We sell small impulse toys from market stalls and kiosks, where a toy that moves on the tray sells itself. We want a wind-up dancing robot toy for next season.

1. Volume: 500,000 a year.
2. Works cost: at most 0.70 euro each, without packing.
3. One full winding, of no more than five turns of the key, gives at least 12 seconds of dancing.
4. It dances on the spot on a smooth table. The hips sway at least 5 mm to each side, at least twice a second at the start. The arms swing at least 20 degrees, and the elbows move too.
5. It fits a box 150 mm high, 130 mm wide and 100 mm deep inside, whatever position the arms are in. Mass is at most 50 g.
6. It stands by itself on a display tray that slopes 8 degrees forward or back.
7. A child who keeps turning the key when it is full must not break it.
8. Children will grab and push the arms, both running and stopped. That must not wreck the drive.
9. It is for ages three and up, to EN 71-1. Among other things, no hole in a winding key may admit a 5 mm rod.
10. At least three bright colours, with no paint that can flake.

The maker is an ordinary toy factory with its own assembly lines, moulding presses, printing and packing. Around it are the usual suppliers of sheet, wire, turned and cast metal, springs, fasteners, wood, rubber and textiles.

# The design

**What the dance asks for**

Twelve seconds at two sways a second is 24 sways from at most five turns of the key. The drive must therefore step up by at least 4.8, and by more once friction has taken its share. The load cases are the full spring, a child who winds on past the end, and a hand on the arms, which I take as 10 N at a fist.

**Swaying without walking away**

Two cranks, one for each leg and half a turn apart, would make the robot walk off the tray. I swing both legs the same way instead. An off-centre disc on the chest turns between two levers, each fixed to one leg. The disc can only push, so a crossbar ties the levers together and brings back the one that the disc leaves.

The disc's shaft stands 27 mm above the hips. A 5 mm sway needs about 10 degrees at the legs, hence some 5 mm of throw including play. I choose 6 mm. Between the levers there is 1.1 mm of play around the 19.8 mm disc, so the legs swing about 12 degrees each way. With both feet on the table the hips then move about 6 mm, and the torso rolls back about 5 degrees, so the head hardly moves. The levers are 35 mm long because the disc's centre rises to 33 mm.

**Eight turns from one**

A single gear pair of 8 to 1 with a 10-tooth pinion of module 0.4 needs a wheel of 32 mm. The torso has only 28 mm inside at that height. Two steps fit: 48 to 10, then 20 to 12. Four turns of the key give at most 32 turns of the disc.

The spring is a strip of 3 by 0.2 mm, about 425 mm long. Its rate is 200,000 × 0.002 × 2π / 425 = 5.9 mN·m a turn. With a quarter turn of preload it reaches 25 mN·m, at 25 / 0.02 = 1,250 MPa in nominal bending. That suits hard spring strip, but its set needs testing.

At the disc this leaves 25 / 8 = 3.1 mN·m before losses. That is 0.5 N at 6 mm of throw, and 14 mN·m about the hips. Shifting an upper body of some 30 g by 6 mm takes about 2 mN·m. The rest covers friction and the arms, and the last part of the unwinding is lost.

**Keeping the speed down**

The train runs on by 4.4 to 1 to a ten-point star wheel, which rattles a small anchor. The anchor's inertia limits the speed. I expect about 170 disc turns a minute at the start. A stop lever would add a piece and an opening. Holding the key does the same job, so the cost aim rules the lever out.

**Winding too far**

A spring fixed at its outer end would take the child's full effort at its hook. Here the outer end carries a rounded nose in one of three notches in the barrel wall. Past full wind the coil draws the nose out, and it clicks into the next notch. I estimate 45 mN·m for this, but it depends on friction. If it all bent the strip, that would be 45 / 0.02 = 2,250 MPa, too much, so the outer end has to be worked out.

A six-tooth steel ratchet on the arbor drives four pawls moulded in the main wheel, two at a time. While winding they click over, and the train stands still.

**Arms from the same shaft**

Rods from the leg levers would have to turn a swing about a fore-and-aft axis into one about an upright axis, with a ball joint at each end. I use the rear end of the disc's shaft instead. An eccentric with 1.9 mm of throw moves one cross slider, whose notches drive a pin 8.7 mm behind each shoulder. The shoulders swing between 18 and 48 degrees outward, one opening as the other closes. After play about 25 degrees remain.

The slider's two prongs astride the eccentric are thin springs, so a hand can move the arms while the motor stands. A slotted link from the chest to each forearm's tail works the elbow. It is free at mid stroke and pushed at the ends, between stops at 0 and 70 degrees.

My 10 N across the toy at a straight arm's fist puts 10 × 48.5 / 8.7 = 56 N on the slider, and square to an arm swung right out it puts about 90 N there. If the two small ledges that carry the slider also stopped it, they could be 1.9 mm wide instead of 1.3, but would hold only about 12 N at the fist when both share the load, and 6 N when only one does. So shoulders on the slider's top meet the torso's side walls first, after some 2.2 mm. Roof and back wall form an angle of about 17 mm² there, and 90 N gives it 90 / 17 = 5 MPa of pull and about 10 MPa of bending.

At 2.7 mm, the upper arm's half of the elbow lap would take nearly 40 MPa from a sideways push, about all that ABS bears, and up to 60 MPa from one up or down. A crest makes it 4.3 mm thick, and 3.5 mm beside the screw's head. Up or down, 10 × 26.3 = 263 N·mm on 8.6 mm³ is 31 MPa there, and about 35 MPa with the elbow bent. Sideways it is 25 MPa. The forearm's half takes about 30 MPa. At the shoulder the arm's upper half runs in to the screw's spigot, since a gap between them would leave about 55 MPa instead of 30.

**Plastics, colour and the few metal parts**

At 500,000 a year everything that can be moulded is moulded, in coloured plastic, so there is no paint. Body, limbs and key are ABS. Most of the torso's walls are 1.2 mm; the legs are grooved and the feet cored from the sole. They want draft and a clear parting line.

A movement with stamped plates and riveted pillars would be stiffer. A moulded case brings its posts and bearing holes with it, and the cost aim settles it. Every gear mesh pairs acetal with PA6, because unlike plastics run better together. One step gear is used twice, and upper arm, link and fist cap each serve both sides.

The arbor and output shaft are headed from wire, each with a collar as a stop for what is pressed on next to it. Turning would cut most of the bar away to leave that collar. The ratchet is stamped.

**Bought parts**

Four 1 by 12 mm pins carry the two step gears, the star wheel and the anchor. There are twelve tapping screws of three kinds. Six of them have a plain shank that is tightened on its end, so the shank is the pivot and sets the end play. There is nothing electrical and no cable.

**Closing it up**

The torso splits into front and back through the shoulder axes. Slider, motor, upper arms and legs are laid into the back, and two screws close it. The key goes on before that, while an anvil can still reach the arbor's tip. Afterwards the levers are pressed into the leg hubs, each keyed by a flat, then the disc onto its shaft. A slot in the back admits an anvil for the shaft and a pin that clocks the eccentric. Crossbar and forearms come last. The motor is greased once through a window, and no service is planned.

**Check against the brief**

- Volume: not shown. Every made piece is moulded, headed, stamped or coiled, but press capacity for 29 × 500,000 = 14.5 million mouldings a year has to be worked out.
- Cost: not costed. All 49 pieces and their assembly must be summed against 0.70 euro. The moulded movement, shared pieces, dry press fits and missing stop lever serve it.
- Turns of the key: met, four of five.
- Running time: to be tested; I expect about 15 seconds. Without slowing, the dance would last only 32 / 2.8 = 11, so the anchor may need a heavier bob.
- Sway: met by geometry, about 6 mm each way against 5. Its rate, about 2.8 a second at first, is to be tested. So is keeping to the spot; if it drifts, the soles need more grip.
- Arms: to be tested. Geometry gives about 25 degrees after play, but the slider's prongs bend under load and take some of that; beyond 5 degrees they must be stiffer. The elbows move, driven from about 15 to 49 degrees.
- Box: met, against 150, 130 and 100 mm. Height is about 132 mm. Width is at most 106 mm across the fists. Depth is at most 80 mm, from the foremost fist to the key.
- Mass: to be weighed; I expect 38 to 44 g.
- Slope: to be tested. The soles bear from about 19 mm ahead of the hips to 12 mm behind, which should hold to about 10 degrees. Where the centre of mass lies has to be worked out.
- Overwinding: to be tested, as the slip depends on friction. Forcing the key backward can still break the motor, so the key needs a slipping clutch, which isn't in the model yet.
- Hands on the arms: to be tested, and the weakest point. By the sums above, my 10 N at a fist loads the arms to at most 35 of the 40 MPa or so that ABS bears, and the torso at the slider's stops to about 15 MPa. The reserve at the elbow is small: it ends at 10 × 40 / 35, or about 11 N, and a harder grab can still break an arm. The elbow lap must be thicker, with a radius at the sharp step by the screw's head, which the sum leaves out. The slider's prongs, bent by up to 1.9 + 2.2 = 4.1 mm, are still to be calculated.
- EN 71-1: the key's holes are 4.5 mm, too small for the 5 mm rod, so that clause is met. The rest is to be tested.
- Colours: met, with green, red, yellow and blue against three, and no paint.

design.py (build123d, millimetres) builds the pieces and their assembly, and ends with product, the parts list, where each made piece names the folder of its shop programs. Its other words: bodies: what moves as one, the first standing still; joins: how the copies of a body hold; joints: a tree, each at 0 in the pose drawn; flexible: thin and springy; stops: copies that meet at the end of a range; loops: pins that close a linkage; couples: gears, screws, belts and cables; followers: pushed along until they touch; springs: their two ends; order: each copy with the way it comes from, and how far; show: about six seconds of the product at work; set: formed after fitting; along: threaded on before the wire is fixed; pushed: stays until it is moved on; limbs: a latch, tab or flap that bends as part of its piece; yearly: how many are made in a year; spec: the ratings, loads, sizes and flows of such a product. Part 1 of 2:

FILE: design.py
"""Wind-up dancing robot: a spring motor turns an off-centre disc between two hip levers, and an eccentric that swings the arms."""
import functools
from math import acos, asin, atan2, cos, degrees, dist, hypot, pi, radians, sin, tan

from build123d import *


# Torso, motor, levers and disc are drawn as seen from the front: x across, y up from the hip axes, z forward from the seam.
DRAFT, SLIGHT_DRAFT = 1, 0.6
WALL = 1.2
PLAY = 0.2  # of a pivot, across and along
COVER_GRIP, SHAFT_GRIP, PIN_GRIP, PEG_GRIP = 0.05, 0.03, 0.015, 0.08  # interference of the spring cover, knurled shafts, gear pins and hip pegs
GLUE_GAP, REGISTER_PLAY = 0.05, 0.1
ROOT_R = 0.4  # inside corners of shells
GATE_POCKET_D, GATE_POCKET_DEPTH = 1.3, 0.6  # sinks the gate's scar below a running face
LEAD_IN, SMALL_LEAD_IN = 0.3, 0.2

# Pivot screws: cross-recessed truss head, blunt, thread-forming
TRUSS_D, TRUSS_RIM, SCREW_HEAD_H = 5, 0.7, 1.7
RECESS_SPAN, RECESS_W, RECESS_DEPTH = 3.4, 0.8, 1.2
# Those of crossbar and side lugs are tightened on a spigot, round which the eye turns
SCREW_D, SCREW_PITCH, EYE_SCREW_L, PILOT_D, SPIGOT_D, TIP_ROOM = 2, 0.8, 6, 1.6, 4, 0.7
# Those of shoulders, elbows and tails are stepped: they are tightened on the end of their plain shank, which is the journal and sets the end play
SHANK_D, SHANK_L = 2.5, 4.8
THREAD_D, THREAD_PITCH, THREAD_L, THREAD_PILOT_D, THREAD_MOUTH, SEAT_DEPTH = 1.7, 0.6, 3.2, 1.35, 0.15, 0.6
EYE_D = SHANK_D + PLAY
# Torso screws: pan head, thread-forming
PAN_SCREW_D, PAN_HEAD_D, PAN_HEAD_H = 2.2, 4.2, 1.8
PAN_SCREW_L, PAN_PILOT_D, PAN_HOLE_D = 8, 1.75, 2.4

# Torso and head
TORSO_BOTTOM, TORSO_TOP, HALF_DEPTH = 5, 55, 10.5
HALF_WAIST, HALF_CHEST, TORSO_EDGE_R = 14, 15.8, 1.5
FLOOR = 1.8
HEAD_Y, HEAD_R, NECK_R = 66, 10.7, 5.5
WINDOW_Y, WINDOW_D = 22.5, 23.5
PANEL_W, PANEL_H, PANEL_DEPTH = 17.6, 2, 0.15
HIP_X, HIP_LUG_R, HIP_LUG_T, HIP_NECK_W = 12.5, 5.3, 1.8, 3.5
HIP_RELIEF = (5.75, 5.25)  # underside over the leg hubs, at the seam and at the lugs
CROTCH_Y, CROTCH_R, CROTCH_FRONT, CROTCH_BACK, CROTCH_RIM_H, CROTCH_CUP_D = 1.5, 4, 3, 5.5, 1.2, 5.2
SHOULDER_X, SHOULDER_R, SHOULDER_T, SHOULDER_ROOT = 21, 3.3, 2.5, 8.5
SHOULDER_LUGS = (42.3, 52.5)  # their undersides
SIDE_X, SIDE_Z, SIDE_R, SIDE_HEEL = 19.7, 16, 3.7, 19
SIDE_BOTTOM, SIDE_TOP, SIDE_EDGE_R, GUSSET_DROP = 37.3, 40.7, 0.8, 1.3
REGISTER_D, REGISTER_L, HEAD_BOSS_D, HEAD_SCREW_Z, KEYHOLE_D = 4.4, 1.2, 6.6, 2.6, 2.8
RIB_T, RIB_X, RIB_YS, SEAT_W = 1, 4.5, (18, 35), 1.2  # motor cradle
ANVIL_SLOT_W = 2.6  # while the disc is pressed on, an anvil here backs the output shaft, and a pin beside it clocks the eccentric

# Legs, in their own plane: x outward, y back, z up from the hip
SPLAY, LEG_T, LEG_EDGE_R, ANKLE_R = 14, 5, 0.6, 0.5
SEAM_W, SEAM_H = 0.3, 0.12  # the parting line down shank and foot
LEG_FRONT = ((-6.3, -2.5), (-16.4, -22), (-1.2, -46.6))
LEG_REAR = ((4, -2.5), (-4.1, -22), (10, -46.6))
GROOVE_PATH, GROOVE_W, GROOVE_FLOOR = ((-4.4, -10.5), (-10, -22), (1.2, -39.3)), 5.7, 1
HUB_R, JOURNAL_D = 4.7, 5.6
HUB_HALF = HALF_DEPTH - HIP_LUG_T - PLAY
KEY_FLAT, SOCKET_L = 2.2, 8
FOOT_TOP, FOOT_SOLE, FOOT_HALF, FOOT_FULLNESS, SOLE_R = -44.8, -56.5, 6.3, 2.3, 3
FOOT_MID = FOOT_SOLE + SOLE_R
TOE_Y, TOE_L, HEEL_Y, HEEL_L, HEEL_TAPER = -25, 10.5, 18, 7, 0.3
NOSE_L, SOLE_ARCH, TOE_DROP = 5.5, 0.6, 0.1  # the toy stands on a slope of 10 degrees
FOOT_WINDOW_Y, FOOT_WINDOW_Z, FOOT_WINDOW = -1.5, -51.5, (9.8, 3.8)
POCKET_DEPTH, POCKETS = 10.3, ((-7.5, -21.6, 9, 0), (4.5, 15.5, 7.4, -0.6))  # from, to, width, offset: the foot is cored from the sole

# Levers, crossbar and disc
LEVER_FRONT, LEVER_T, LEVER_BOSS_R, LEVER_L = 15.7, 2.8, 3.9, 35
LEVER_ROOT_W, LEVER_TIP_W, LEVER_EDGE_R = 5, 3.8, 0.5
LEVER_BACK = LEVER_FRONT - LEVER_T
LEVER_CORE_D = 2.6
BAR_Y, BAR_OFFSET, BAR_BACK, BAR_T, BAR_W, BAR_EYE_R, BAR_BOSS_R = 16, 1, 19, 2.2, 4.4, 3.2, 2.8
BAR_SPAN = 2 * (HIP_X + BAR_OFFSET)
MARK_X, MARK_D, MARK_DEPTH = -5.6, 3, 0.1
DISC_Y, THROW, DISC_D, DISC_T, DISC_EDGE_R = 27, 6, 19.8, 3.8, 0.9
DISC_HUB_D, DISC_HUB_L, CAM_PLAY = 5.4, 6.1, 0.1

# Arms, in plan: x along the link, z up from the arms' middle plane
ARM_LEVEL, ARM_H, ARM_W, ARM_EYE_R, ARM_EDGE_R = 49, 6.4, 4.5, 3.2, 0.5
UPPER_ARM_L, UPPER_ARM_H, SHOULDER_STEP, ELBOW_LAP, FOREARM_STEP = 25, 5, 1.6, 7.8, 2.6
CREST_FROM, CREST_TOP = 14, 4.8  # stiffens the upper arm's half of the elbow; it starts clear of the chest's shoulder lugs, which pass over the arm at assembly
FOREARM_L, FIST_R, TAIL_L, TAIL_CRANK = 23.5, 6.3, 5.7, 35
PAD_D, PAD_H, LAP_GAP = 5, 0.8, 0.5
SLEEVE_D, SLEEVE_ENTRY, STUB_D, STUB_L = 4.5, -140, 3.2, 2
SHOULDER_SEAT, ELBOW_SEAT, TAIL_SEAT = TORSO_TOP + PLAY - SHANK_L - ARM_LEVEL, -SEAT_DEPTH, SEAT_DEPTH - ARM_H / 2 - PAD_H  # of the stepped screws
FOLD_STOP, HORN_L, HORN_TIP_W, HORN_ROOT = 70, 4, 2, 8  # at this fold the link still has 2.5 mm of leverage on the elbow, against 1.7 of friction
FIST_WALL, PEG_D, PEG_L, PEG_BOSS_D, PEG_STEM_D = 1, 2, 3, 4.2, 3  # in the fists
LINK_L, LINK_W, LINK_T, LINK_EYE_R, LINK_TOP, LINK_EDGE_R = 18, 5.5, 3.2, 3.7, 44.8, 0.8
LINK_BOSS_R, LINK_BOSS_H, LINK_CROWN, LINK_BLEND_R = 3.1, 0.8, 0.6, 1.5
LINK_LEVEL = LINK_TOP - LINK_T / 2
LINK_SEAT = SIDE_BOTTOM - LEAD_IN - LINK_LEVEL  # the end of its spigot, on which the screw is tightened
LOOP_L, LOOP_W, OVAL_L, OVAL_W = 12, 7.6, 8.2, 4
SLOT_L, SLOT_W, SLOT_LAND = 8, 2.8, 1  # the slot narrows upward, so that the link bears close under the forearm
FREE_SLIDE = 0.2  # the slider's offset at which the slot spans the elbow's whole range

# Arm drive: the eccentric throws a cross slider, whose notches swing each shoulder from 18 to 48 degrees outward.
# At mid stroke the link's slot leaves the elbow free; its ends then work it from 15 to 49 degrees, and the fist's swing carries it on to its stops at 0 and 70.
# The prongs are springs, so that a hand can move the arms with the motor standing. Fists that are squeezed or spread
# load the notches 5.5 times over; slider and tongues bear 110 N, and 10 N at a fist puts at most 90 N on them
TONGUE_L, TONGUE_TOP, TONGUE_T, TONGUE_END_R, TONGUE_PIN_D, TONGUE_PIN_H = 8.7, -0.9, 2.7, 1.8, 3.2, 1.8
ECCENTRIC_D, ECCENTRIC_THROW, ECCENTRIC_T, CLOCK_AT, CLOCK_D, PRONG_LEAD_IN = 8.6, 1.9, 2.6, 3.4, 1.6, 0.6
SLIDER_SPAN, SLIDER_BACK, SLIDER_T, SLIDER_TOP, SLIDER_H, SLIDER_STOP, LEDGE_ROOM = 32.8, 9.1, 3.3, 53.3, 3.5, 12.1, 2.6  # its shoulders meet the side walls after 2.2, before it reaches the ledges
JAW_W, JAW_T, JAW_TOP, JAW_ROOT, PRONG_ROOT_W, PRONG_TIP_W, PRONG_END = 1.8, 5.1, 52.2, 10.5, 2, 1, 24
JAW_BOTTOM, NOTCH_TOP = ARM_LEVEL + TONGUE_TOP + PLAY, ARM_LEVEL + TONGUE_TOP + TONGUE_PIN_H + PLAY
PRONG_X, NOTCH_X = (ECCENTRIC_D + PLAY) / 2, [(SLIDER_SPAN + side * (TONGUE_PIN_D + PLAY)) / 2 for side in (-1, 1)]
LEDGE_FROM, LEDGE_TO, LEDGE_H = PRONG_X + PRONG_ROOT_W + LEDGE_ROOM, NOTCH_X[0] - JAW_W - LEDGE_ROOM, 2.4

# Winding key, on the back
KEY_Y, KEY_SPAN, KEY_T, KEY_LOBE_R = 39.5, 27, 1.8, 6.2
KEY_HUB_D, KEY_HUB_L, KEY_BORE_L, KEY_LOBE_AT = 5, 9, 6, 8
KEY_HOLE_D = 4.5  # EN 71-1 lets no hole in a winding key admit a 5 mm rod
KEY_BACK = HALF_DEPTH + 0.5

# Motor case, with z = 0 on the divider's front face
CASE_W, CASE_H, CASE_Y, CASE_R, CASE_WALL, PLATE_T, DIVIDER_T = 24, 44, 29.2, 5, 1, 1, 1.1
GEAR_ROOM, CRADLE_PLAY, END_PLAY = 8.2, 0.1, 0.15
POST_X, POST_Y, POST_D, POST_PEG_D, STAKE_D, STAKE_H = 9.3, 19.3, 2.8, 1.5, 2.6, 0.5
BARREL_R, BARREL_WALL, BARREL_DEPTH, COVER_R = 9.6, 1.4, 3.4, 10
COVER_BOSS_D, COVER_BOSS_L = 4.2, 3.7
SHAFT_D, PIN_D, PIN_L, PIN_TIP, BEARING_PLAY = 2, 1, 12, 8.4, 0.15
SEAT_D, COLLAR_D = 2.2, 3.2  # ratchet, hub and output gear pass freely over the shafts' ends, and are pressed onto seats up to a collar
PIN_BOSS_D, SHAFT_BOSS_D, BOSS_BACK = 2.9, 4.2, 4.5
GREASE_AT, GREASE_D = (-3, 13), 8  # a window in the divider, through which the train is greased

# Gear train: 8 turns of the disc for one of the key, then 4.4 to 1 to the star wheel, which rattles the anchor
MODULE, PRESSURE_ANGLE, SHIFT, BACKLASH = 0.4, 20, 0.25, 0.1
MAIN_TEETH, PINION_TEETH, STEP_TEETH, OUTPUT_PINION_TEETH, OUTPUT_TEETH = 48, 10, 20, 12, 22
MAIN_Z, MAIN_W, MAIN_RIM_R, MAIN_HUB_R, MAIN_HUB_L, SPOKE_W, SPOKE_AT = 0.4, 2.3, 8.1, 1.9, 6.2, 1.1, 1.2
PAWL_H, PAWL_T, PAWL_R, PAWL_LEAN, PAWLS = 1.3, 0.8, 2.4, 15, 4
RATCHET_TEETH, RATCHET_ROOT_R, RATCHET_TIP_R, RATCHET_T, RATCHET_Z = 6, 2.35, 2.95, 1.2, 0.3
STEP_PINION_W, STEP_WHEEL_W, SECOND_Z, THIRD_Z = 3.2, 1.1, 0.15, 3.2
OUTPUT_Z, OUTPUT_PINION_AT, OUTPUT_WHEEL_AT, OUTPUT_HUB_D, OUTPUT_COLLAR_END = 0.15, 3.2, 4.75, 3.9, 7.7
OUTPUT_L = OUTPUT_WHEEL_AT + STEP_WHEEL_W
STAR_POINTS, STAR_TIP_R, STAR_ROOT_R, STAR_LAND, STAR_W, ESCAPE_Z, ESCAPE_L = 10, 4.2, 2.7, 2, 1.4, 1.3, 6.2
ANCHOR_REACH, ANCHOR_Z, ANCHOR_W, ANCHOR_HUB_R, PALLET_R, PALLET_AT = 9.1, 0.9, 3.2, 1.5, 0.3, 4.15
ANCHOR_ARM_W, BOB_AT, BOB_R = 1.8, 12, 1.5
ANCHOR_BEARING, PALLET_SPAN = -25, 3.5 * 360 / STAR_POINTS
THIRD_BEARING, ESCAPE_BEARING = 225, -32  # directions from the gear before
OUTPUT_BACK, ARBOR_TIP = 8.7, 8.9
OUTPUT_TIP = LEVER_FRONT - WALL  # disc and key are pressed home, and the eccentric flush
ARBOR_COLLAR, ARBOR_SEATS = (-DIVIDER_T - END_PLAY, RATCHET_Z), (2 * END_PLAY + SMALL_LEAD_IN - DIVIDER_T - BARREL_DEPTH, RATCHET_Z + RATCHET_T)
OUTPUT_COLLAR, OUTPUT_SEATS = (OUTPUT_Z + OUTPUT_L, OUTPUT_COLLAR_END), (OUTPUT_Z + 2 * SMALL_LEAD_IN, OUTPUT_COLLAR_END)
MAIN_GATE, STEP_GATE, OUTPUT_GATE, HUB_GATE, COVER_GATE = (1.5, 0), (2.2, 0), (2.2, 0), (0, 2.2), (1.6, 0)

# Mainspring and its hub: 5.9 mN m a turn, fully wound after 4; the disc starts at about 170 rpm and runs down in 15 s.
# It can't be overwound: its outer end, which never wraps on the coil, is formed more open, and holds a nose in one of the barrel's notches;
# past full wind, at about 45 mN m, the coil draws the nose out, and it clicks on to the next notch
STRIP_W, STRIP_T, COILS, COIL_PITCH, TAB_R = 3, 0.2, 10, 0.6, 0.9
SPRING_HUB_R, HUB_SLOT_FLOOR, TAB_SLOT_W, INNER_TAB, OUTER_TAB = 3.2, 1.8, 1.2, 0.5, 0.5
NOTCHES, BRIDLE_ARC, BRIDLE_OPENING = 3, 60, 25
FIRST_COIL_R = SPRING_HUB_R + STRIP_T
WIND_TURNS, PRELOAD_TURNS = 4, 0.25

DISC_ANGLE, ECCENTRIC_ANGLE, KEY_ANGLE = -28, -60, -10


def polar(r, angle, origin=(0, 0)):
    return (origin[0] + r * cos(radians(angle)), origin[1] + r * sin(radians(angle)))


def bearing(a, b):
    return degrees(atan2(b[1] - a[1], b[0] - a[0]))


def turned(point, angle, origin=(0, 0)):
    return polar(hypot(*point), bearing((0, 0), point) + angle, origin)


def meet(a, ra, b, rb):
    """The point ra from a and rb from b that lies left of the way from a to b; in line with them if the two circles don't meet."""
    d = dist(a, b)
    return polar(ra, bearing(a, b) + degrees(acos(min(1, (ra**2 + d**2 - rb**2) / (2 * ra * d)))), a)


def centres(wheel, pinion):
    return MODULE * (wheel + pinion) / 2


def meshed(at, teeth, mate_at, mate_teeth, mate_angle):
    """The angle at which a gear's gap faces its mate's tooth."""
    way = bearing(mate_at, at)
    return way + 180 - 180 / teeth + (way - mate_angle) * mate_teeth / teeth


ARBOR_AT, OUTPUT_AT = (0, KEY_Y), (0, DISC_Y)
SECOND_AT = meet(ARBOR_AT, centres(MAIN_TEETH, PINION_TEETH), OUTPUT_AT, centres(STEP_TEETH, OUTPUT_PINION_TEETH))
THIRD_AT = polar(centres(OUTPUT_TEETH, PINION_TEETH), THIRD_BEARING, OUTPUT_AT)
ESCAPE_AT = polar(centres(STEP_TEETH, PINION_TEETH), ESCAPE_BEARING, THIRD_AT)
ANCHOR_AT = polar(ANCHOR_REACH, ANCHOR_BEARING, ESCAPE_AT)
STEP_L = STEP_PINION_W + STEP_WHEEL_W
PIN_BACK = PIN_TIP - PIN_L
# Each pin: its place, and the ends of what runs on it
SPINDLES = (
    (SECOND_AT, SECOND_Z, SECOND_Z + STEP_L),
    (THIRD_AT, THIRD_Z, THIRD_Z + STEP_L),
    (ESCAPE_AT, ESCAPE_Z, ESCAPE_Z + ESCAPE_L),
    (ANCHOR_AT, ANCHOR_Z, ANCHOR_Z + ANCHOR_W),
)
POSTS = [(x * POST_X, CASE_Y + y * POST_Y) for x in (-1, 1) for y in (-1, 1)]
BARREL_BACK, SPRING_Z = DIVIDER_T + BARREL_DEPTH, -DIVIDER_T - BARREL_DEPTH / 2
LOW = (Align.CENTER, Align.CENTER, Align.MIN)
HIGH = (Align.CENTER, Align.CENTER, Align.MAX)


# ---------------------------------------------------------------- sketches and tools that several pieces share

def disc_at(at, d, z=0):
    with BuildSketch(Plane.XY.offset(z)) as sketch:
        with Locations(at):
            Circle(d / 2)
    return sketch.sketch


def outline(points, plane=Plane.XY):
    with BuildSketch(plane) as sketch:
        with BuildLine():
            Polyline(*points, close=True)
        make_face()
    return sketch.sketch


def pin(at, d, start, end, mouth=0, draft=0):
    """A round pin or hole along z, narrowing by draft; mouth flares it at its start, or chamfers its far end if negative."""
    r, way = d / 2, 1 if end > start else -1
    far = r - abs(end - start) * tan(radians(draft))
    side = [(r + mouth, start), (r, start + way * mouth), (far, end)] if mouth > 0 else [(r, start), (far, end + way * mouth), (far + mouth, end)]
    with BuildPart() as tool:
        revolve(outline([(0, start), *dict.fromkeys(side), (0, end)], Plane.XZ), Axis.Z)
    return tool.part.moved(Location(at))


def gate_pocket(at, face, way, depth=GATE_POCKET_DEPTH):
    return pin(at, GATE_POCKET_D, face, face + way * depth, draft=10)


def gear_outline(teeth, z=0):
    """Involute teeth, one centred on +x; pinions are shifted out and wheels in by the same amount."""
    pinion = teeth < STEP_TEETH
    shift, angle = (SHIFT if pinion else -SHIFT), radians(PRESSURE_ANGLE)
    pitch = MODULE * teeth / 2
    base, tip, root = pitch * cos(angle), pitch + MODULE * (1 + shift), pitch - MODULE * (1.25 - shift)
    thick = MODULE * (pi / 2 + 2 * shift * tan(angle)) - BACKLASH * (0.3 if pinion else 0.7)

    def half(r):
        roll = acos(min(base / r, 1))
        return degrees(thick / (2 * pitch) + tan(angle) - angle - tan(roll) + roll)

    start, step = max(base, root), 360 / teeth
    with BuildSketch(Plane.XY.offset(z)) as sketch:
        with BuildLine():
            for a in (k * step for k in range(teeth)):
                for side in (-1, 1):
                    ThreePointArc(*(polar(r, a + side * half(r)) for r in (start, (start + tip) / 2, tip)))
                    if root < base:
                        Line(*(polar(r, a + side * half(base)) for r in (root, base)))
                Line(polar(tip, a - half(tip)), polar(tip, a + half(tip)))
                Line(polar(root, a + half(start)), polar(root, a + step - half(start)))
        make_face()
    return sketch.sketch


# ---------------------------------------------------------------- torso

def torso_outline(inset=0, floor=0):
    lean = (HALF_CHEST - HALF_WAIST) / (TORSO_TOP - TORSO_BOTTOM)
    side = [(HALF_WAIST + lean * (y - TORSO_BOTTOM) - inset, y) for y in (TORSO_BOTTOM + floor, TORSO_TOP - inset)]
    return outline(side + [(-x, y) for x, y in reversed(side)])


def head_half(inset=0):
    with BuildSketch() as profile:
        with Locations((0, HEAD_Y)):
            Circle(HEAD_R - inset)
        with Locations((0, TORSO_TOP)):
            Rectangle(2 * (NECK_R - inset), HEAD_R)
        split(bisect_by=Plane.YZ, keep=Keep.BOTTOM)
    with BuildPart() as head:
        revolve(profile.sketch, Axis.Y, 180)
    return head.part


def torso_room(wall=WALL, floor=FLOOR):
    with BuildPart() as room:
        extrude(torso_outline(wall, floor), HALF_DEPTH - wall, taper=DRAFT)
        fillet(room.edges().group_by(Axis.Z)[-1], ROOT_R)
        add(head_half(wall))
    return room.part


def tangent(point, centre, r, side):
    """Where a line from the point touches the circle."""
    return polar(r, bearing(centre, point) + side * degrees(acos(r / dist(point, centre))), centre)


def lug(plan, bottom, top, draft, edge_r=0):
    """A level lug: its plan in x and z, and its faces drafted from the seam."""
    with BuildPart() as part:
        extrude(Plane.XZ * plan, TORSO_TOP + 1, dir=(0, 1, 0))
        extrude(outline([(0, bottom), (30, bottom), (30, top), (0, top)]), SIDE_Z + SIDE_R + 1, taper=draft, mode=Mode.INTERSECT)
        if edge_r:
            fillet([e for face in part.faces().filter_by(lambda f: abs(f.normal_at().Y) > 0.9) for e in face.edges() if e.center().Z > 0.1 and e.center().X > HALF_WAIST + 0.1], edge_r)
    return part.part


def shoulder_plan():
    root = (HALF_WAIST + 1, SHOULDER_ROOT)
    touch = tangent(root, (SHOULDER_X, 0), SHOULDER_R, -1)
    with BuildSketch() as plan:
        with BuildLine():
            Polyline(touch, root, (root[0], 0), (SHOULDER_X + SHOULDER_R, 0))
            RadiusArc((SHOULDER_X + SHOULDER_R, 0), touch, -SHOULDER_R)
        make_face()
    return plan.sketch


def side_plan():
    eye, heel, root = (SIDE_X, SIDE_Z), (SIDE_HEEL, 0), (HALF_WAIST, HALF_DEPTH - WALL / 2)
    outer, inner = tangent(heel, eye, SIDE_R, 1), tangent(root, eye, SIDE_R, -1)
    with BuildSketch() as plan:
        with BuildLine():
            Polyline(inner, root, (root[0], 0), heel, outer)
            ThreePointArc(outer, (SIDE_X, SIDE_Z + SIDE_R), inner)
        make_face()
    return plan.sketch


def upright_hole(x, z, d, bottom, top):
    return Plane((x, bottom, z), z_dir=(0, 1, 0)) * pin((0, 0), d, 0, top - bottom)


def shoulder_bores():
    """The lower lug takes the arm's stub, and the upper one the shank of the screw."""
    return [upright_hole(SHOULDER_X, 0, d, y - PLAY, y + SHOULDER_T + PLAY) for d, y in zip((STUB_D + PLAY, EYE_D), SHOULDER_LUGS)]


def hip_relief(reach=HIP_X + HIP_LUG_R + 2):
    """The room for the left leg's hub, behind its lug."""
    top, slope = HALF_DEPTH - HIP_LUG_T, HIP_RELIEF[0] - HIP_RELIEF[1]
    inner, low = CROTCH_R + 1, -HIP_LUG_R - 2
    with BuildPart() as room:
        loft([outline([(inner + s, low + s), (reach - s, low + s), (reach - s, HIP_RELIEF[0] - s), (inner + s, HIP_RELIEF[0] - s)], Plane.XY.offset(z))
              for s, z in ((0, 0), (slope, top))])
    return room.part


def both_sides(shape):
    return [shape, shape.mirror(Plane.YZ)]


def cradle(seat):
    """Ribs from the walls to the motor; with a seat they reach in under its divider, and leave the top free for the slider."""
    with BuildPart() as ribs:
        with BuildSketch() as grid:
            with Locations(*[(0, y) for y in RIB_YS]):
                Rectangle(2 * HALF_CHEST, RIB_T)
            with Locations((-RIB_X, 0), (RIB_X, 0)):
                Rectangle(RIB_T, CASE_Y if seat else TORSO_TOP, align=(Align.CENTER, Align.MIN))
        extrude(amount=HALF_DEPTH, taper=-SLIGHT_DRAFT)
        extrude(torso_outline(WALL / 2, FLOOR / 2), HALF_DEPTH - WALL / 2, taper=DRAFT, mode=Mode.INTERSECT)
        extrude(case_outline(-CRADLE_PLAY), DIVIDER_T if seat else HALF_DEPTH, taper=SLIGHT_DRAFT, mode=Mode.SUBTRACT)
        if seat:
            extrude(case_outline(SEAT_W), HALF_DEPTH, taper=SLIGHT_DRAFT, mode=Mode.SUBTRACT)
    return ribs.part


def head_boss(d, start):
    with BuildPart() as boss:
        add(pin((0, HEAD_Y), d, start, HEAD_R, draft=-SLIGHT_DRAFT))
        with Locations((0, HEAD_Y, 0)):
            Sphere(HEAD_R - WALL / 2, mode=Mode.INTERSECT)
    return boss.part


def head_recess():
    return pin((0, HEAD_Y), PAN_HEAD_D + 2 * PLAY, HEAD_SCREW_Z, HEAD_R + 1, draft=-SLIGHT_DRAFT)


def shoulder_block():
    """From the middle of one shoulder lug to the middle of the other."""
    return lug(shoulder_plan(), *(y + SHOULDER_T / 2 for y in SHOULDER_LUGS), DRAFT)


def tongue_gap():
    """The back is open between the shoulder lugs, for the slider and the arm's tongue, and drafted toward the seam."""
    bottom, top, inner, outer = SHOULDER_LUGS[0] + SHOULDER_T, SHOULDER_LUGS[1], HALF_WAIST - 1, SHOULDER_X + SHOULDER_R + 1
    with BuildPart() as gap:
        extrude(outline([(inner, bottom), (outer, bottom), (outer, top), (inner, top)]), HALF_DEPTH - WALL, taper=SLIGHT_DRAFT)
    return gap.part


def crotch_outline():
    with BuildSketch() as sketch:
        with Locations((0, CROTCH_Y)):
            Circle(CROTCH_R)
            Rectangle(2 * CROTCH_R, TORSO_BOTTOM - CROTCH_Y + 1, align=(Align.CENTER, Align.MIN))
    return sketch.sketch


@functools.cache
def torso_half():
    """What front and back have in common: shell, head, shoulder lugs and hip lugs."""
    with BuildPart() as half:
        extrude(torso_outline(), HALF_DEPTH, taper=DRAFT)
        fillet(half.faces().sort_by(Axis.Z)[-1].edges().sort_by(SortBy.LENGTH)[-2:], TORSO_EDGE_R)
        add(head_half())
        for bottom in SHOULDER_LUGS:
            add(both_sides(lug(shoulder_plan(), bottom, bottom + SHOULDER_T, DRAFT)))
        with BuildSketch(Plane.XY.offset(HALF_DEPTH - HIP_LUG_T)):
            with Locations((HIP_X, 0)):
                Circle(HIP_LUG_R)
                Rectangle(HIP_NECK_W, HIP_LUG_R + 1, align=(Align.MAX, Align.MIN))
            mirror(about=Plane.YZ)
        extrude(amount=HIP_LUG_T)
        add(torso_room(), mode=Mode.SUBTRACT)
        add(both_sides(hip_relief()), mode=Mode.SUBTRACT)
        add(both_sides(pin((HIP_X, 0), JOURNAL_D + PLAY, HALF_DEPTH - HIP_LUG_T, HALF_DEPTH)), mode=Mode.SUBTRACT)
        for bore in shoulder_bores():
            add(both_sides(bore), mode=Mode.SUBTRACT)
    return half.part


def make_torso_front():
    with BuildPart() as front:
        add(torso_half())
        add(both_sides(lug(side_plan(), SIDE_BOTTOM, SIDE_TOP, SLIGHT_DRAFT, SIDE_EDGE_R)))
        root, toe = HALF_WAIST + 0.5, SIDE_HEEL - SIDE_EDGE_R - 0.3
        gusset = outline([(root, SIDE_BOTTOM - GUSSET_DROP), (toe, SIDE_BOTTOM + 0.1), (toe, SIDE_BOTTOM + 1), (root, SIDE_BOTTOM + 1)])
        add(both_sides(extrude(gusset, HALF_DEPTH - TORSO_EDGE_R, taper=DRAFT, mode=Mode.PRIVATE)))
        add(both_sides(upright_hole(SIDE_X, SIDE_Z, SPIGOT_D + PLAY, SIDE_BOTTOM, SIDE_TOP)), mode=Mode.SUBTRACT)
        extrude(crotch_outline(), CROTCH_FRONT + CROTCH_RIM_H, taper=DRAFT)
        add(pin((0, CROTCH_Y), CROTCH_CUP_D, CROTCH_FRONT + CROTCH_RIM_H, CROTCH_FRONT, draft=DRAFT), mode=Mode.SUBTRACT)
        add(pin((0, CROTCH_Y), PAN_HOLE_D, 0, CROTCH_FRONT), mode=Mode.SUBTRACT)
        add(pin((0, CROTCH_Y), REGISTER_D + REGISTER_PLAY, 0, REGISTER_L + PLAY, LEAD_IN), mode=Mode.SUBTRACT)
        add(cradle(seat=False))
        add(head_boss(REGISTER_D, -REGISTER_L))
        add(pin((0, HEAD_Y), PAN_PILOT_D + 0.05, -REGISTER_L, HEAD_R - 2 * WALL, LEAD_IN, SLIGHT_DRAFT), mode=Mode.SUBTRACT)
        add(pin((0, WINDOW_Y), WINDOW_D, HALF_DEPTH - WALL, HALF_DEPTH), mode=Mode.SUBTRACT)
        with Locations((0, TORSO_BOTTOM, HALF_DEPTH)):
            Box(PANEL_W, 2 * PANEL_H, PANEL_DEPTH, align=HIGH, mode=Mode.SUBTRACT)
    return front.part


def make_torso_back():
    """z runs back from the seam. A register at each of the two screws sets it to the front."""
    with BuildPart() as back:
        add(torso_half())
        extrude(crotch_outline(), CROTCH_BACK, taper=DRAFT)
        add(pin((0, CROTCH_Y), REGISTER_D, 0, -REGISTER_L, -LEAD_IN))
        add(pin((0, CROTCH_Y), PAN_PILOT_D + 0.05, -REGISTER_L, CROTCH_BACK, LEAD_IN, SLIGHT_DRAFT), mode=Mode.SUBTRACT)
        add(head_boss(HEAD_BOSS_D, 0))
        add([head_recess(), pin((0, HEAD_Y), PAN_HOLE_D, 0, HEAD_SCREW_Z)], mode=Mode.SUBTRACT)
        add(pin((0, HEAD_Y), REGISTER_D + REGISTER_PLAY, 0, REGISTER_L, SMALL_LEAD_IN), mode=Mode.SUBTRACT)
        add(both_sides(shoulder_block()))
        for room in (tongue_gap(), *shoulder_bores()):
            add(both_sides(room), mode=Mode.SUBTRACT)
        add(cradle(seat=True))
        with BuildSketch(Plane.XY.offset(SLIDER_BACK - SLIDER_T)):  # ledges that carry the slider; the side walls end its stroke
            with Locations((LEDGE_FROM, SLIDER_TOP - SLIDER_H - PLAY)):
                Rectangle(LEDGE_TO - LEDGE_FROM, LEDGE_H, align=(Align.MIN, Align.MAX))
            mirror(about=Plane.YZ)
        extrude(amount=SLIDER_T + 2 * PLAY, taper=-SLIGHT_DRAFT)
        with BuildSketch(Plane.XY.offset(HALF_DEPTH - WALL)):
            SlotCenterPoint((0, DISC_Y - CLOCK_AT / 2), OUTPUT_AT, ANVIL_SLOT_W)
        extrude(amount=WALL, mode=Mode.SUBTRACT)
        add(pin(ARBOR_AT, KEYHOLE_D, HALF_DEPTH - WALL, HALF_DEPTH, LEAD_IN), mode=Mode.SUBTRACT)  # its rim keeps the spring cover in
    return back.part


# ---------------------------------------------------------------- legs

def foot_section(y, size):
    """A domed top on a sole with round edges, with a slight ridge at the parting for draft; size shrinks it toward toe and heel.
    The sole's inner half, on which the toy stands, is slightly arched and bears near its ends; the outer side draws in toward the heel."""
    nose = sin(acos(max(0, 1 - min(y - TOE_Y, HEEL_Y - y) / NOSE_L)))
    depths = {1: size**0.7, -1: nose * (1 + SOLE_ARCH * size * (1 - size))}
    widths = {1: 1 - HEEL_TAPER * (y - TOE_Y - TOE_L) / (HEEL_Y - TOE_Y - TOE_L), -1: 1}
    corner, high = FOOT_HALF - SOLE_R, FOOT_TOP - FOOT_MID
    dome = []
    for t in (pi * k / 16 for k in range(9)):
        r = (sin(t) ** FOOT_FULLNESS + abs(cos(t)) ** FOOT_FULLNESS) ** (-1 / FOOT_FULLNESS)
        dome.append((FOOT_HALF * r * sin(t), high * r * cos(t) * (1 - 0.04 * r * sin(t))))
    dome[-1] = (FOOT_HALF, 0)
    rim = [polar(SOLE_R, -a, (corner, 0)) for a in range(0, 89, 11)]
    sole = [rim[-1], (0, rim[-1][1] - corner * tan(radians(2)))]
    edges = []
    for way in (1, -1):
        for run in (dome, rim, sole)[::way]:
            points = [Vector(way * x * widths[way] * size**0.85, y, FOOT_MID + z * (size if z > 0 else depths[way if x else -1])) for x, z in run[::way]]
            edges.append(Edge.make_spline(points, parameters=list(range(len(points)))))
    return Wire(edges)


def foot():
    ends = [86, 77, 66, 53, 40, 27, 13, 0]
    toe, heel = TOE_Y + TOE_L, HEEL_Y - HEEL_L
    rows = [(toe - TOE_L * sin(radians(a)), cos(radians(a))) for a in ends]
    rows += [(toe + (heel - toe) * k / 10, 1) for k in range(1, 10)]
    rows += [(heel + HEEL_L * sin(radians(a)), cos(radians(a))) for a in reversed(ends)]
    return Solid.make_loft([foot_section(*row) for row in rows])


def keyed_outline(d, plane, flat_toward=90):
    with BuildSketch(plane) as sketch:
        Circle(d / 2)
        with PolarLocations(KEY_FLAT + (d - JOURNAL_D) / 2, 1, flat_toward):
            Rectangle(d, d, align=(Align.MIN, Align.CENTER), mode=Mode.SUBTRACT)
    return sketch.sketch


def groove_outline():
    top, knee, ankle = GROOVE_PATH
    with BuildSketch(Plane.YZ.offset(GROOVE_FLOOR - LEG_T / 2)) as sketch:
        for end in (top, ankle):
            SlotCenterPoint(((end[0] + knee[0]) / 2, (end[1] + knee[1]) / 2), end, GROOVE_W)
    return sketch.sketch


def foot_pocket(near, far, width, offset):
    """A vault, square against the window's wall and round toward the toe or heel."""
    r, way, floor = width / 2, 1 if far > near else -1, FOOT_SOLE - 0.5
    spring = FOOT_SOLE + POCKET_DEPTH - r
    top_r = r - (spring - floor) * tan(radians(SLIGHT_DRAFT))
    with BuildSketch(Plane.XZ.offset(way * r - far)) as vault:
        with BuildLine():
            Polyline((top_r, spring), (r, floor), (0, floor), (0, spring + top_r))
            RadiusArc((0, spring + top_r), (top_r, spring), top_r)
        make_face()
    with BuildPart() as pocket:
        revolve(vault.sketch, Axis((0, far - way * r, 0), (0, 0, way)), 180)
        add(both_sides(extrude(vault.sketch, abs(far - near), dir=(0, -way, 0), mode=Mode.PRIVATE)))
        split(bisect_by=Plane((0, near, floor), z_dir=(0, way, -tan(radians(SLIGHT_DRAFT)))))
    return pocket.part.moved(Location((offset, 0, 0)))


def foot_pockets():
    """The two vaults, and the channel that joins them under the window."""
    (toe, *_), (heel, _, width, offset) = POCKETS
    floor, roof = FOOT_SOLE - 0.5, FOOT_WINDOW_Z - FOOT_WINDOW[1] / 2 - WALL
    with BuildPart() as pockets:
        with BuildSketch(Plane((offset, (toe + heel) / 2, floor))):
            Rectangle(width - LEAD_IN, heel - toe + 2)
        extrude(amount=roof - floor, taper=DRAFT)
        add([foot_pocket(*sizes) for sizes in POCKETS])
    return pockets.part


def leg_seam():
    toe, heel, high = TOE_Y + TOE_L, HEEL_Y - HEEL_L, FOOT_TOP - FOOT_MID + SEAM_H
    with BuildPart() as seam:
        with BuildSketch(Plane.YZ):
            for at, length in ((toe, TOE_L), (heel, HEEL_L)):
                with Locations((at, FOOT_MID)):
                    Ellipse(length + SEAM_H, high)
            with Locations((toe, FOOT_MID)):
                Rectangle(heel - toe, high, align=(Align.MIN, Align.MIN))
            split(bisect_by=Plane.XZ.offset(-FOOT_MID - 1), keep=Keep.BOTTOM)
            add(outline([*((y - SEAM_H, z) for y, z in LEG_FRONT), *((y + SEAM_H, z) for y, z in reversed(LEG_REAR))]))
        extrude(amount=SEAM_W / 2, both=True)
    return seam.part


def hub_socket():
    """The keyed seat into which the lever's peg is pressed dry; it runs on to core out the hub."""
    mouth = Plane.XZ.offset(HUB_HALF)
    with BuildPart() as socket:
        extrude(keyed_outline(JOURNAL_D - PEG_GRIP, mouth, 90 - SPLAY), WALL - 2 * HUB_HALF, taper=SLIGHT_DRAFT)
    return socket.part


@functools.cache
def make_left_leg():
    with BuildPart() as leg:
        shank = outline([*LEG_FRONT, *reversed(LEG_REAR)], Plane.YZ)
        extrude(shank, LEG_T / 2, both=True, taper=2 * DRAFT)
        sides = leg.edges().group_by(Axis.X)
        fillet(sides[0] + sides[-1], LEG_EDGE_R)
        add(foot())
        fillet(leg.edges(Select.NEW), ANKLE_R)
        add(leg_seam())
        extrude(groove_outline(), LEG_T, taper=-DRAFT, mode=Mode.SUBTRACT)
        add(Plane.XZ * pin((0, 0), 2 * HUB_R, -HUB_HALF, HUB_HALF))
        add(Plane.XZ * pin((0, 0), JOURNAL_D, -HUB_HALF, -HALF_DEPTH, -LEAD_IN))
        add(hub_socket(), mode=Mode.SUBTRACT)
        with BuildSketch(Plane.YZ):
            with Locations((FOOT_WINDOW_Y, FOOT_WINDOW_Z)):
                Rectangle(*FOOT_WINDOW)
        extrude(amount=FOOT_HALF + 1, both=True, taper=-DRAFT, mode=Mode.SUBTRACT)
        add(foot_pockets(), mode=Mode.SUBTRACT)
    return leg.part


def make_right_leg():
    with BuildPart() as leg:
        mirror(make_left_leg(), Plane.YZ)
    return leg.part


# ---------------------------------------------------------------- levers, crossbar, disc and key

def lever_core():
    """The hole that cores out peg and boss."""
    tip = HUB_HALF - SOCKET_L - LEVER_BACK
    with BuildPart() as hole:
        extrude(disc_at((0, -0.3), LEVER_CORE_D, tip), LEVER_T - 2 - tip, taper=SLIGHT_DRAFT)
    return hole.part


@functools.cache
def make_left_lever():
    """z = 0 is the lever's back, where the mould parts."""
    shoulder = HALF_DEPTH + PLAY - LEVER_BACK
    hub, seat = HUB_HALF - LEVER_BACK, BAR_BACK + BAR_T + PLAY - LEVER_BACK
    with BuildPart() as lever:
        with BuildSketch():
            Polygon((-LEVER_ROOT_W / 2, 0), (LEVER_ROOT_W / 2, 0), (LEVER_TIP_W / 2, LEVER_L), (-LEVER_TIP_W / 2, LEVER_L), align=None)
            fillet(vertices().group_by(Axis.Y)[-1], 0.8)
            Circle(LEVER_BOSS_R)
        extrude(amount=LEVER_T, taper=DRAFT)
        fillet(lever.edges().group_by(Axis.Z)[-1], LEVER_EDGE_R)
        extrude(disc_at((BAR_OFFSET, BAR_Y), 2 * BAR_BOSS_R), BAR_BACK - PLAY - LEVER_BACK, taper=DRAFT)
        add(pin((BAR_OFFSET, BAR_Y), SPIGOT_D, BAR_BACK - PLAY - LEVER_BACK, seat, -LEAD_IN))
        add(pin((BAR_OFFSET, BAR_Y), PILOT_D + 0.05, seat, WALL, SMALL_LEAD_IN, SLIGHT_DRAFT), mode=Mode.SUBTRACT)
        add(pin((0, 0), 2 * LEVER_BOSS_R, 0, shoulder))
        add(pin((0, 0), JOURNAL_D, shoulder, hub))
        extrude(keyed_outline(JOURNAL_D, Plane.XY.offset(hub)), -SOCKET_L, taper=SLIGHT_DRAFT)  # the flat keys it to the leg, and the step beside it is its stop
        chamfer(lever.edges().group_by(Axis.Z)[0], LEAD_IN)
        add(lever_core(), mode=Mode.SUBTRACT)
        add(pin((0, 0), MARK_D, LEVER_T - MARK_DEPTH, LEVER_T), mode=Mode.SUBTRACT)  # ejector mark
    return lever.part


def make_right_lever():
    with BuildPart() as lever:
        mirror(make_left_lever(), Plane.YZ)
    return lever.part


def make_crossbar():
    with BuildPart() as bar:
        with BuildSketch():
            Rectangle(BAR_SPAN, BAR_W)
            with GridLocations(BAR_SPAN, 0, 2, 1):
                Circle(BAR_EYE_R)
            fillet([v for v in vertices() if abs(v.Y) > 1], 0.5)
        extrude(amount=BAR_T)
        fillet(bar.edges().group_by(Axis.Z)[-1], 0.3)
        with GridLocations(BAR_SPAN, 0, 2, 1):
            Hole((SPIGOT_D + PLAY) / 2)
        add(pin((MARK_X, 0), MARK_D, BAR_T - MARK_DEPTH, BAR_T), mode=Mode.SUBTRACT)  # ejector mark
    return bar.part


def make_disc():
    """About its shaft; z = 0 is the rim's back."""
    with BuildPart() as disc:
        extrude(disc_at((THROW, 0), DISC_D), DISC_T, taper=DRAFT)
        fillet(disc.edges().group_by(Axis.Z)[-1], DISC_EDGE_R)
        extrude(disc_at((THROW, 0), DISC_D - 2 * WALL), DISC_T - WALL, taper=DRAFT, mode=Mode.SUBTRACT)
        fillet(disc.faces().filter_by(GeomType.PLANE).sort_by(Axis.Z)[1].edges(), ROOT_R)
        extrude(disc_at((0, 0), DISC_HUB_D, DISC_T - DISC_HUB_L), DISC_HUB_L - WALL, taper=-DRAFT)
        add(pin((0, 0), SHAFT_D - SHAFT_GRIP, DISC_T - DISC_HUB_L, DISC_T - WALL, LEAD_IN), mode=Mode.SUBTRACT)
    return disc.part


def make_key():
    """The wings lie in the XY plane, and the bore runs along y from the origin."""
    lobe = KEY_SPAN / 2 - KEY_LOBE_R
    with BuildPart() as key:
        with BuildSketch():
            with Locations((-lobe, KEY_LOBE_AT), (lobe, KEY_LOBE_AT)):
                Circle(KEY_LOBE_R)
            with Locations((0, KEY_LOBE_AT - 1)):
                Rectangle(2 * lobe, KEY_LOBE_R + 1)
            with Locations((-lobe - 0.5, KEY_LOBE_AT), (lobe + 0.5, KEY_LOBE_AT)):
                Circle(KEY_HOLE_D / 2, mode=Mode.SUBTRACT)
        extrude(amount=KEY_T / 2, both=True)
        levels = key.edges().group_by(Axis.Z)
        fillet(levels[0] + levels[-1], 0.6)
        add(Plane.XZ * pin((0, 0), KEY_HUB_D, 0, -KEY_HUB_L, -1))
        add(Plane.XZ * pin((0, 0), SHAFT_D - SHAFT_GRIP, 0, -KEY_BORE_L, LEAD_IN), mode=Mode.SUBTRACT)
    return key.part


# ---------------------------------------------------------------- arms

def bar_outline(start, end, width=ARM_W):
    return outline([(start, -width / 2), (end, -width / 2), (end, width / 2), (start, width / 2)])


def eye(at, height):
    """A round eye from the middle plane up, or down if the height is negative."""
    with BuildPart() as part:
        extrude(disc_at(at, 2 * ARM_EYE_R), abs(height), dir=(0, 0, height), taper=DRAFT)
        fillet(part.edges().group_by(Axis.Z)[-1 if height > 0 else 0], ARM_EDGE_R)
    return part.part


def half_bar(start, end, height, width=ARM_W):
    with BuildPart() as part:
        extrude(bar_outline(start, end, width), abs(height), dir=(0, 0, height), taper=2 * DRAFT)
        fillet(part.edges().group_by(Axis.Z)[-1 if height > 0 else 0].filter_by(Axis.X), ARM_EDGE_R)
    return part.part


def lap_room():
    """The room between the halves of the elbow."""
    with BuildPart() as room:
        extrude(bar_outline(UPPER_ARM_L - ELBOW_LAP, UPPER_ARM_L + ELBOW_LAP, 2 * ELBOW_LAP), LAP_GAP, taper=30)
    return room.part


def tongue_outline():
    """Behind the shoulder, tapering from its eye to the pin that the slider drives."""
    root = ARM_EYE_R - LEAD_IN
    with BuildSketch(Plane.XY.offset(TONGUE_TOP)) as sketch:
        with BuildLine():
            Polyline((-TONGUE_L, TONGUE_END_R), (0, root), (0, -root), (-TONGUE_L, -TONGUE_END_R))
            ThreePointArc((-TONGUE_L, -TONGUE_END_R), (-TONGUE_L - TONGUE_END_R, 0), (-TONGUE_L, TONGUE_END_R))
        make_face()
    return sketch.sketch


def shoulder_pilot():
    return pin((0, 0), THREAD_PILOT_D, SHOULDER_SEAT, -ARM_H / 2 - PAD_H - STUB_L, THREAD_MOUTH)


def make_upper_arm():
    """It turns on a stub below and on its screw above. A sleeve lengthens the elbow's bore toward the link, so that the link cocks it less."""
    half, elbow = ARM_H / 2, (UPPER_ARM_L, 0)
    with BuildPart() as arm:
        add([half_bar(0, UPPER_ARM_L - ELBOW_LAP, half - UPPER_ARM_H), half_bar(SHOULDER_STEP, UPPER_ARM_L, half)])
        add(half_bar(CREST_FROM, UPPER_ARM_L - 1, CREST_TOP, ARM_W - PLAY))
        with Locations((UPPER_ARM_L, 0, ELBOW_SEAT + SHANK_L - PLAY)):  # room for the elbow screw's head
            Box(TRUSS_D + 3 * PLAY, 2 * ARM_W, CREST_TOP, align=LOW, mode=Mode.SUBTRACT)
        add([eye((0, 0), -half), eye(elbow, half)])
        add(pin((0, 0), PAD_D, -half, -half - PAD_H))
        add(pin((0, 0), STUB_D, -half - PAD_H, -half - PAD_H - STUB_L, -SMALL_LEAD_IN))
        add(pin((0, 0), SPIGOT_D, 0, SHOULDER_SEAT))
        add(lap_room(), mode=Mode.SUBTRACT)
        add(pin(elbow, PAD_D, half, ELBOW_SEAT + SHANK_L - PLAY, -LEAD_IN))
        add(pin(elbow, SLEEVE_D, LAP_GAP, ELBOW_SEAT + PLAY, -SMALL_LEAD_IN))
        extrude(tongue_outline(), TONGUE_T, dir=(0, 0, -1))
        add(pin((-TONGUE_L, 0), TONGUE_PIN_D, TONGUE_TOP, TONGUE_TOP + TONGUE_PIN_H, -SMALL_LEAD_IN))
        add(shoulder_pilot(), mode=Mode.SUBTRACT)
        add(pin(elbow, EYE_D, ELBOW_SEAT + SHANK_L - PLAY, ELBOW_SEAT, SMALL_LEAD_IN), mode=Mode.SUBTRACT)
    return arm.part


def fist_half(r, keep):
    with BuildPart() as ball:
        Sphere(r, arc_size1=0 if keep > 0 else -90, arc_size2=90 if keep > 0 else 0, align=None)
    return ball.part


def horn_outline():
    """Its face meets the upper arm's inner side at the end of the fold, well short of the linkage's dead centre."""
    face = [turned(p, FOLD_STOP - 180) for p in ((0, ARM_W / 2), (HORN_L, ARM_W / 2), (HORN_L, ARM_W / 2 + HORN_TIP_W))]
    return outline([*face, (HORN_ROOT, ARM_EDGE_R - ARM_W / 2), (HORN_ROOT, 0)])


def sleeve_way():
    """The channel by which the forearm slides onto the elbow's sleeve, and whose end locates it for the screw."""
    with BuildSketch() as sketch:
        SlotCenterPoint(polar(ARM_EYE_R / 2, SLEEVE_ENTRY), (0, 0), SLEEVE_D + 2 * PLAY)
    with BuildPart() as channel:
        extrude(sketch.sketch, SEAT_DEPTH, dir=(0, 0, -1), taper=4 * DRAFT)
    return channel.part


@functools.cache
def make_left_forearm():
    """The fist is hollow, and a cemented cap closes it from below."""
    half, tail, fist = ARM_H / 2, polar(TAIL_L, 180 - TAIL_CRANK), (FOREARM_L, 0)
    with BuildPart() as arm:
        add(half_bar(FOREARM_STEP, FOREARM_L, half))
        extrude(horn_outline(), half - ARM_EDGE_R, dir=(0, 0, 1))
        add(pin((0, 0), 2 * (ARM_EYE_R + PLAY + 0.1), 0, half, draft=-DRAFT), mode=Mode.SUBTRACT)
        add([half_bar(0, FOREARM_L - FIST_R + WALL, -half), eye((0, 0), -half), eye(tail, -half)])  # the tail meets the upper arm when the elbow is straight
        add(half_bar(0, TAIL_L, -half).rotate(Axis.Z, 180 - TAIL_CRANK))
        add([pin(at, PAD_D, -half, -half - PAD_H) for at in ((0, 0), tail)])
        add(fist_half(FIST_R, 1).moved(Location(fist)))
        add(fist_half(FIST_R - FIST_WALL, 1).moved(Location(fist)), mode=Mode.SUBTRACT)
        extrude(disc_at(fist, PEG_BOSS_D), FIST_R - FIST_WALL + 0.2, taper=-DRAFT)
        add(pin(fist, PEG_D, 0, PEG_L + 1, LEAD_IN), mode=Mode.SUBTRACT)
        add(sleeve_way(), mode=Mode.SUBTRACT)
        add(pin((0, 0), THREAD_PILOT_D, ELBOW_SEAT, -half - PAD_H, THREAD_MOUTH), mode=Mode.SUBTRACT)
        add(pin(tail, EYE_D, -half - PAD_H, TAIL_SEAT), mode=Mode.SUBTRACT)
        add(pin(tail, THREAD_PILOT_D, TAIL_SEAT, 0, THREAD_MOUTH), mode=Mode.SUBTRACT)
    return arm.part


def make_right_forearm():
    with BuildPart() as arm:
        mirror(make_left_forearm(), Plane.XZ)
    return arm.part


def cap_notch():
    with BuildPart() as notch:
        extrude(bar_outline(-FIST_R - 1, -PEG_D - 0.5, ARM_W + 0.1), ARM_H / 2 + 0.05, dir=(0, 0, -1), taper=2 * DRAFT)
    return notch.part


def make_fist_cap():
    with BuildPart() as cap:
        add(fist_half(FIST_R, -1))
        add(fist_half(FIST_R - FIST_WALL, -1), mode=Mode.SUBTRACT)
        extrude(disc_at((0, 0), PEG_STEM_D), FIST_R - FIST_WALL + 0.2, dir=(0, 0, -1), taper=-DRAFT)
        add(pin((0, 0), PEG_D - GLUE_GAP, 0, PEG_L, -LEAD_IN))
        add(cap_notch(), mode=Mode.SUBTRACT)
    return cap.part


def link_slot():
    """The tail screw slides in it, from end to end at each stroke."""
    with BuildPart() as slot:
        for z, length, width in ((-LINK_T / 2, OVAL_L, OVAL_W), (LINK_T / 2 - SLOT_LAND, SLOT_L, SLOT_W)):
            with BuildSketch(Plane((LINK_L, 0, z))):
                SlotOverall(length, width)
        loft()
        extrude(slot.faces().sort_by(Axis.Z)[-1], SLOT_LAND)
    return slot.part


def link_pilot():
    return pin((0, 0), PILOT_D + 0.05, LINK_SEAT, LINK_SEAT + EYE_SCREW_L + TIP_ROOM, SMALL_LEAD_IN, SLIGHT_DRAFT)

def make_arm_link():
    """z = 0 is the link's middle plane."""
    half = LINK_T / 2
    with BuildPart() as link:
        with BuildSketch():
            Circle(LINK_EYE_R)
            Rectangle(LINK_L, LINK_W, align=(Align.MIN, Align.CENTER))
            with Locations((LINK_L, 0)):
                SlotOverall(LOOP_L, LOOP_W)
            fillet(vertices().filter_by(lambda v: abs(abs(v.Y) - LINK_W / 2) < 0.01), LINK_BLEND_R)
        extrude(amount=half, both=True)
        levels = link.edges().group_by(Axis.Z)
        fillet(levels[0] + levels[-1], LINK_EDGE_R)
        add(pin((0, 0), 2 * LINK_BOSS_R, 0, half + LINK_CROWN, -LEAD_IN))
        add(pin((0, 0), 2 * LINK_BOSS_R, 0, -half - LINK_BOSS_H))
        add(pin((0, 0), SPIGOT_D, -half - LINK_BOSS_H, LINK_SEAT, -LEAD_IN, SLIGHT_DRAFT))
        add(link_pilot(), mode=Mode.SUBTRACT)
        add(link_slot(), mode=Mode.SUBTRACT)
    return link.part


def slider_outline():
    under, (inner, outer) = SLIDER_TOP - SLIDER_H, NOTCH_X
    half = [(PRONG_X, under), (PRONG_X, PRONG_END), (PRONG_X + PRONG_TIP_W, PRONG_END), (PRONG_X + PRONG_ROOT_W, under),
            (inner - JAW_W, under), (inner - JAW_W, JAW_BOTTOM), (inner, JAW_BOTTOM), (inner, NOTCH_TOP), (outer, NOTCH_TOP), (outer, JAW_BOTTOM),
            (outer + JAW_W, JAW_BOTTOM), (outer + JAW_W, JAW_TOP), (SLIDER_STOP, JAW_TOP), (SLIDER_STOP, SLIDER_TOP)]
    with BuildSketch() as sketch:
        add(outline(half + [(-x, y) for x, y in reversed(half)]))
        fillet(vertices().filter_by(lambda v: min(abs(v.Y - under), abs(v.Y - NOTCH_TOP)) < 0.01), LEAD_IN)
    return sketch.sketch


def prong_lead_in():
    """Guides the eccentric in between the prongs as the motor is laid in."""
    side = [(PRONG_X, SLIDER_T - 2 * PRONG_LEAD_IN), (PRONG_X + PRONG_LEAD_IN, SLIDER_T)]
    with BuildPart() as room:
        extrude(outline(side + [(-x, z) for x, z in reversed(side)], Plane.XZ.offset(-PRONG_END)), DISC_Y + ECCENTRIC_D / 2 - PRONG_END, dir=(0, 1, 0))
    return room.part


def make_slider():
    """A bar with two tapered prongs astride the eccentric, and at each end a notch, deep enough to keep the tongue's pin from stop to stop."""
    with BuildPart() as slider:
        extrude(slider_outline(), JAW_T, dir=(0, 0, 1))
        with Locations((0, 0, SLIDER_T)):
            Box(2 * JAW_ROOT, 2 * TORSO_TOP, JAW_T, align=LOW, mode=Mode.SUBTRACT)
        add(prong_lead_in(), mode=Mode.SUBTRACT)
    return slider.part


def make_eccentric():
    """About its shaft, with a hole for the pin that clocks it to the disc."""
    with BuildPart() as eccentric:
        add(pin((ECCENTRIC_THROW, 0), ECCENTRIC_D, ECCENTRIC_T, 0, -PRONG_LEAD_IN))
        add(pin((CLOCK_AT, 0), CLOCK_D, 0, ECCENTRIC_T, LEAD_IN), mode=Mode.SUBTRACT)
        add(pin((0, 0), SHAFT_D - SHAFT_GRIP, ECCENTRIC_T, 0, LEAD_IN), mode=Mode.SUBTRACT)
    return eccentric.part


# ---------------------------------------------------------------- spring motor

def case_outline(inset=0):
    with BuildSketch() as sketch:
        with Locations((0, CASE_Y)):
            RectangleRounded(CASE_W - 2 * inset, CASE_H - 2 * inset, CASE_R - inset)
    return sketch.sketch


def gear_case(staked):
    """As moulded its four pegs stand proud of the divider; a hot tool then stakes them over."""
    spare = STAKE_H * (STAKE_D / POST_PEG_D) ** 2
    with BuildPart() as case:
        extrude(case_outline(), GEAR_ROOM + PLATE_T, taper=SLIGHT_DRAFT)
        extrude(case_outline(CASE_WALL), GEAR_ROOM, taper=SLIGHT_DRAFT, mode=Mode.SUBTRACT)
        fillet(case.edges().group_by(Axis.Z)[-2], ROOT_R)
        for at in POSTS:
            add(pin(at, POST_D, 0, GEAR_ROOM, draft=-SLIGHT_DRAFT))
            add(pin(at, POST_PEG_D, 0, -DIVIDER_T))
            add(pin(at, STAKE_D, -DIVIDER_T, -DIVIDER_T - STAKE_H) if staked else pin(at, POST_PEG_D, -DIVIDER_T, -DIVIDER_T - spare, -SMALL_LEAD_IN))
        for at, _, top in SPINDLES:
            add(pin(at, PIN_BOSS_D, top + END_PLAY, GEAR_ROOM, draft=-SLIGHT_DRAFT))
            add(pin(at, PIN_D + REGISTER_PLAY, top + END_PLAY, PIN_TIP + PLAY, LEAD_IN), mode=Mode.SUBTRACT)
        for at, top in ((ARBOR_AT, MAIN_Z + MAIN_HUB_L), (OUTPUT_AT, OUTPUT_COLLAR_END)):  # the arbor's bore is open, for the anvil under hub and key
            add(pin(at, SHAFT_BOSS_D, top + END_PLAY, GEAR_ROOM, draft=-SLIGHT_DRAFT))
            add(pin(at, SHAFT_D + BEARING_PLAY, top + END_PLAY, GEAR_ROOM + PLATE_T, SMALL_LEAD_IN), mode=Mode.SUBTRACT)
    return case.part


def make_gear_case():
    return gear_case(staked=True)


def spring_path():
    """Half turns about two centres, clockwise from the hub outward: each one's centre and radius."""
    step = COIL_PITCH / 2
    return [((0, -step * (k % 2)), FIRST_COIL_R + k * step) for k in range(2 * COILS + 1)]


def divider_holes():
    """Each gear pin is led down a drafted bore and pressed 3.4 deep, so that it stands by itself while the train is built."""
    return [*(pin(at, PIN_D - PIN_GRIP, 0, PIN_BACK, SMALL_LEAD_IN * (bottom <= END_PLAY)) for at, bottom, _ in SPINDLES),
            *(pin(at, PIN_D + REGISTER_PLAY / 2, bottom - END_PLAY, 0, SMALL_LEAD_IN, SLIGHT_DRAFT) for at, bottom, _ in SPINDLES[1:]),
            *(pin(at, POST_PEG_D + REGISTER_PLAY, 0, -DIVIDER_T, SMALL_LEAD_IN) for at in POSTS),
            pin(OUTPUT_AT, SHAFT_D + BEARING_PLAY + REGISTER_PLAY, 0, -BOSS_BACK, SMALL_LEAD_IN, SLIGHT_DRAFT), pin(ARBOR_AT, COLLAR_D + 2 * PLAY, 0, -DIVIDER_T)]


def barrel_notches():
    """Gaps in the barrel wall; the spring's nose bears on the rounded edge of one."""
    with BuildSketch() as notch:
        Rectangle(2 * BARREL_WALL, TAB_R + TAB_SLOT_W, align=(Align.CENTER, Align.MAX))
        Circle(BARREL_WALL / 2, mode=Mode.SUBTRACT)
    with BuildSketch(Plane((*ARBOR_AT, -DIVIDER_T))) as notches:
        with PolarLocations(BARREL_R + BARREL_WALL / 2, NOTCHES, 90):
            add(notch.sketch)
    return notches.sketch


def make_divider():
    """The plate between gears and spring, with the spring barrel on its back."""
    rim = -BARREL_BACK - PLATE_T
    bosses = [(OUTPUT_AT, SHAFT_BOSS_D), *((at, PIN_BOSS_D) for at, _, _ in SPINDLES)]
    with BuildPart() as divider:
        extrude(case_outline(), -DIVIDER_T)
        add(pin(ARBOR_AT, 2 * (BARREL_R + BARREL_WALL), -DIVIDER_T, rim, draft=DRAFT))
        add([pin(at, d, -DIVIDER_T, -BOSS_BACK, draft=DRAFT) for at, d in bosses])
        add(pin(ARBOR_AT, 2 * BARREL_R, -DIVIDER_T, rim, draft=-DRAFT), mode=Mode.SUBTRACT)
        add(pin(ARBOR_AT, 2 * COVER_R, rim, -BARREL_BACK, draft=DRAFT), mode=Mode.SUBTRACT)
        extrude(barrel_notches(), BARREL_DEPTH + PLATE_T, dir=(0, 0, -1), taper=-DRAFT, mode=Mode.SUBTRACT)
        add([pin(at, PIN_BOSS_D, 0, bottom - END_PLAY, draft=SLIGHT_DRAFT) for at, bottom, _ in SPINDLES[1:]])
        add(divider_holes(), mode=Mode.SUBTRACT)
        add(pin(GREASE_AT, GREASE_D, -DIVIDER_T, 0), mode=Mode.SUBTRACT)
    return divider.part
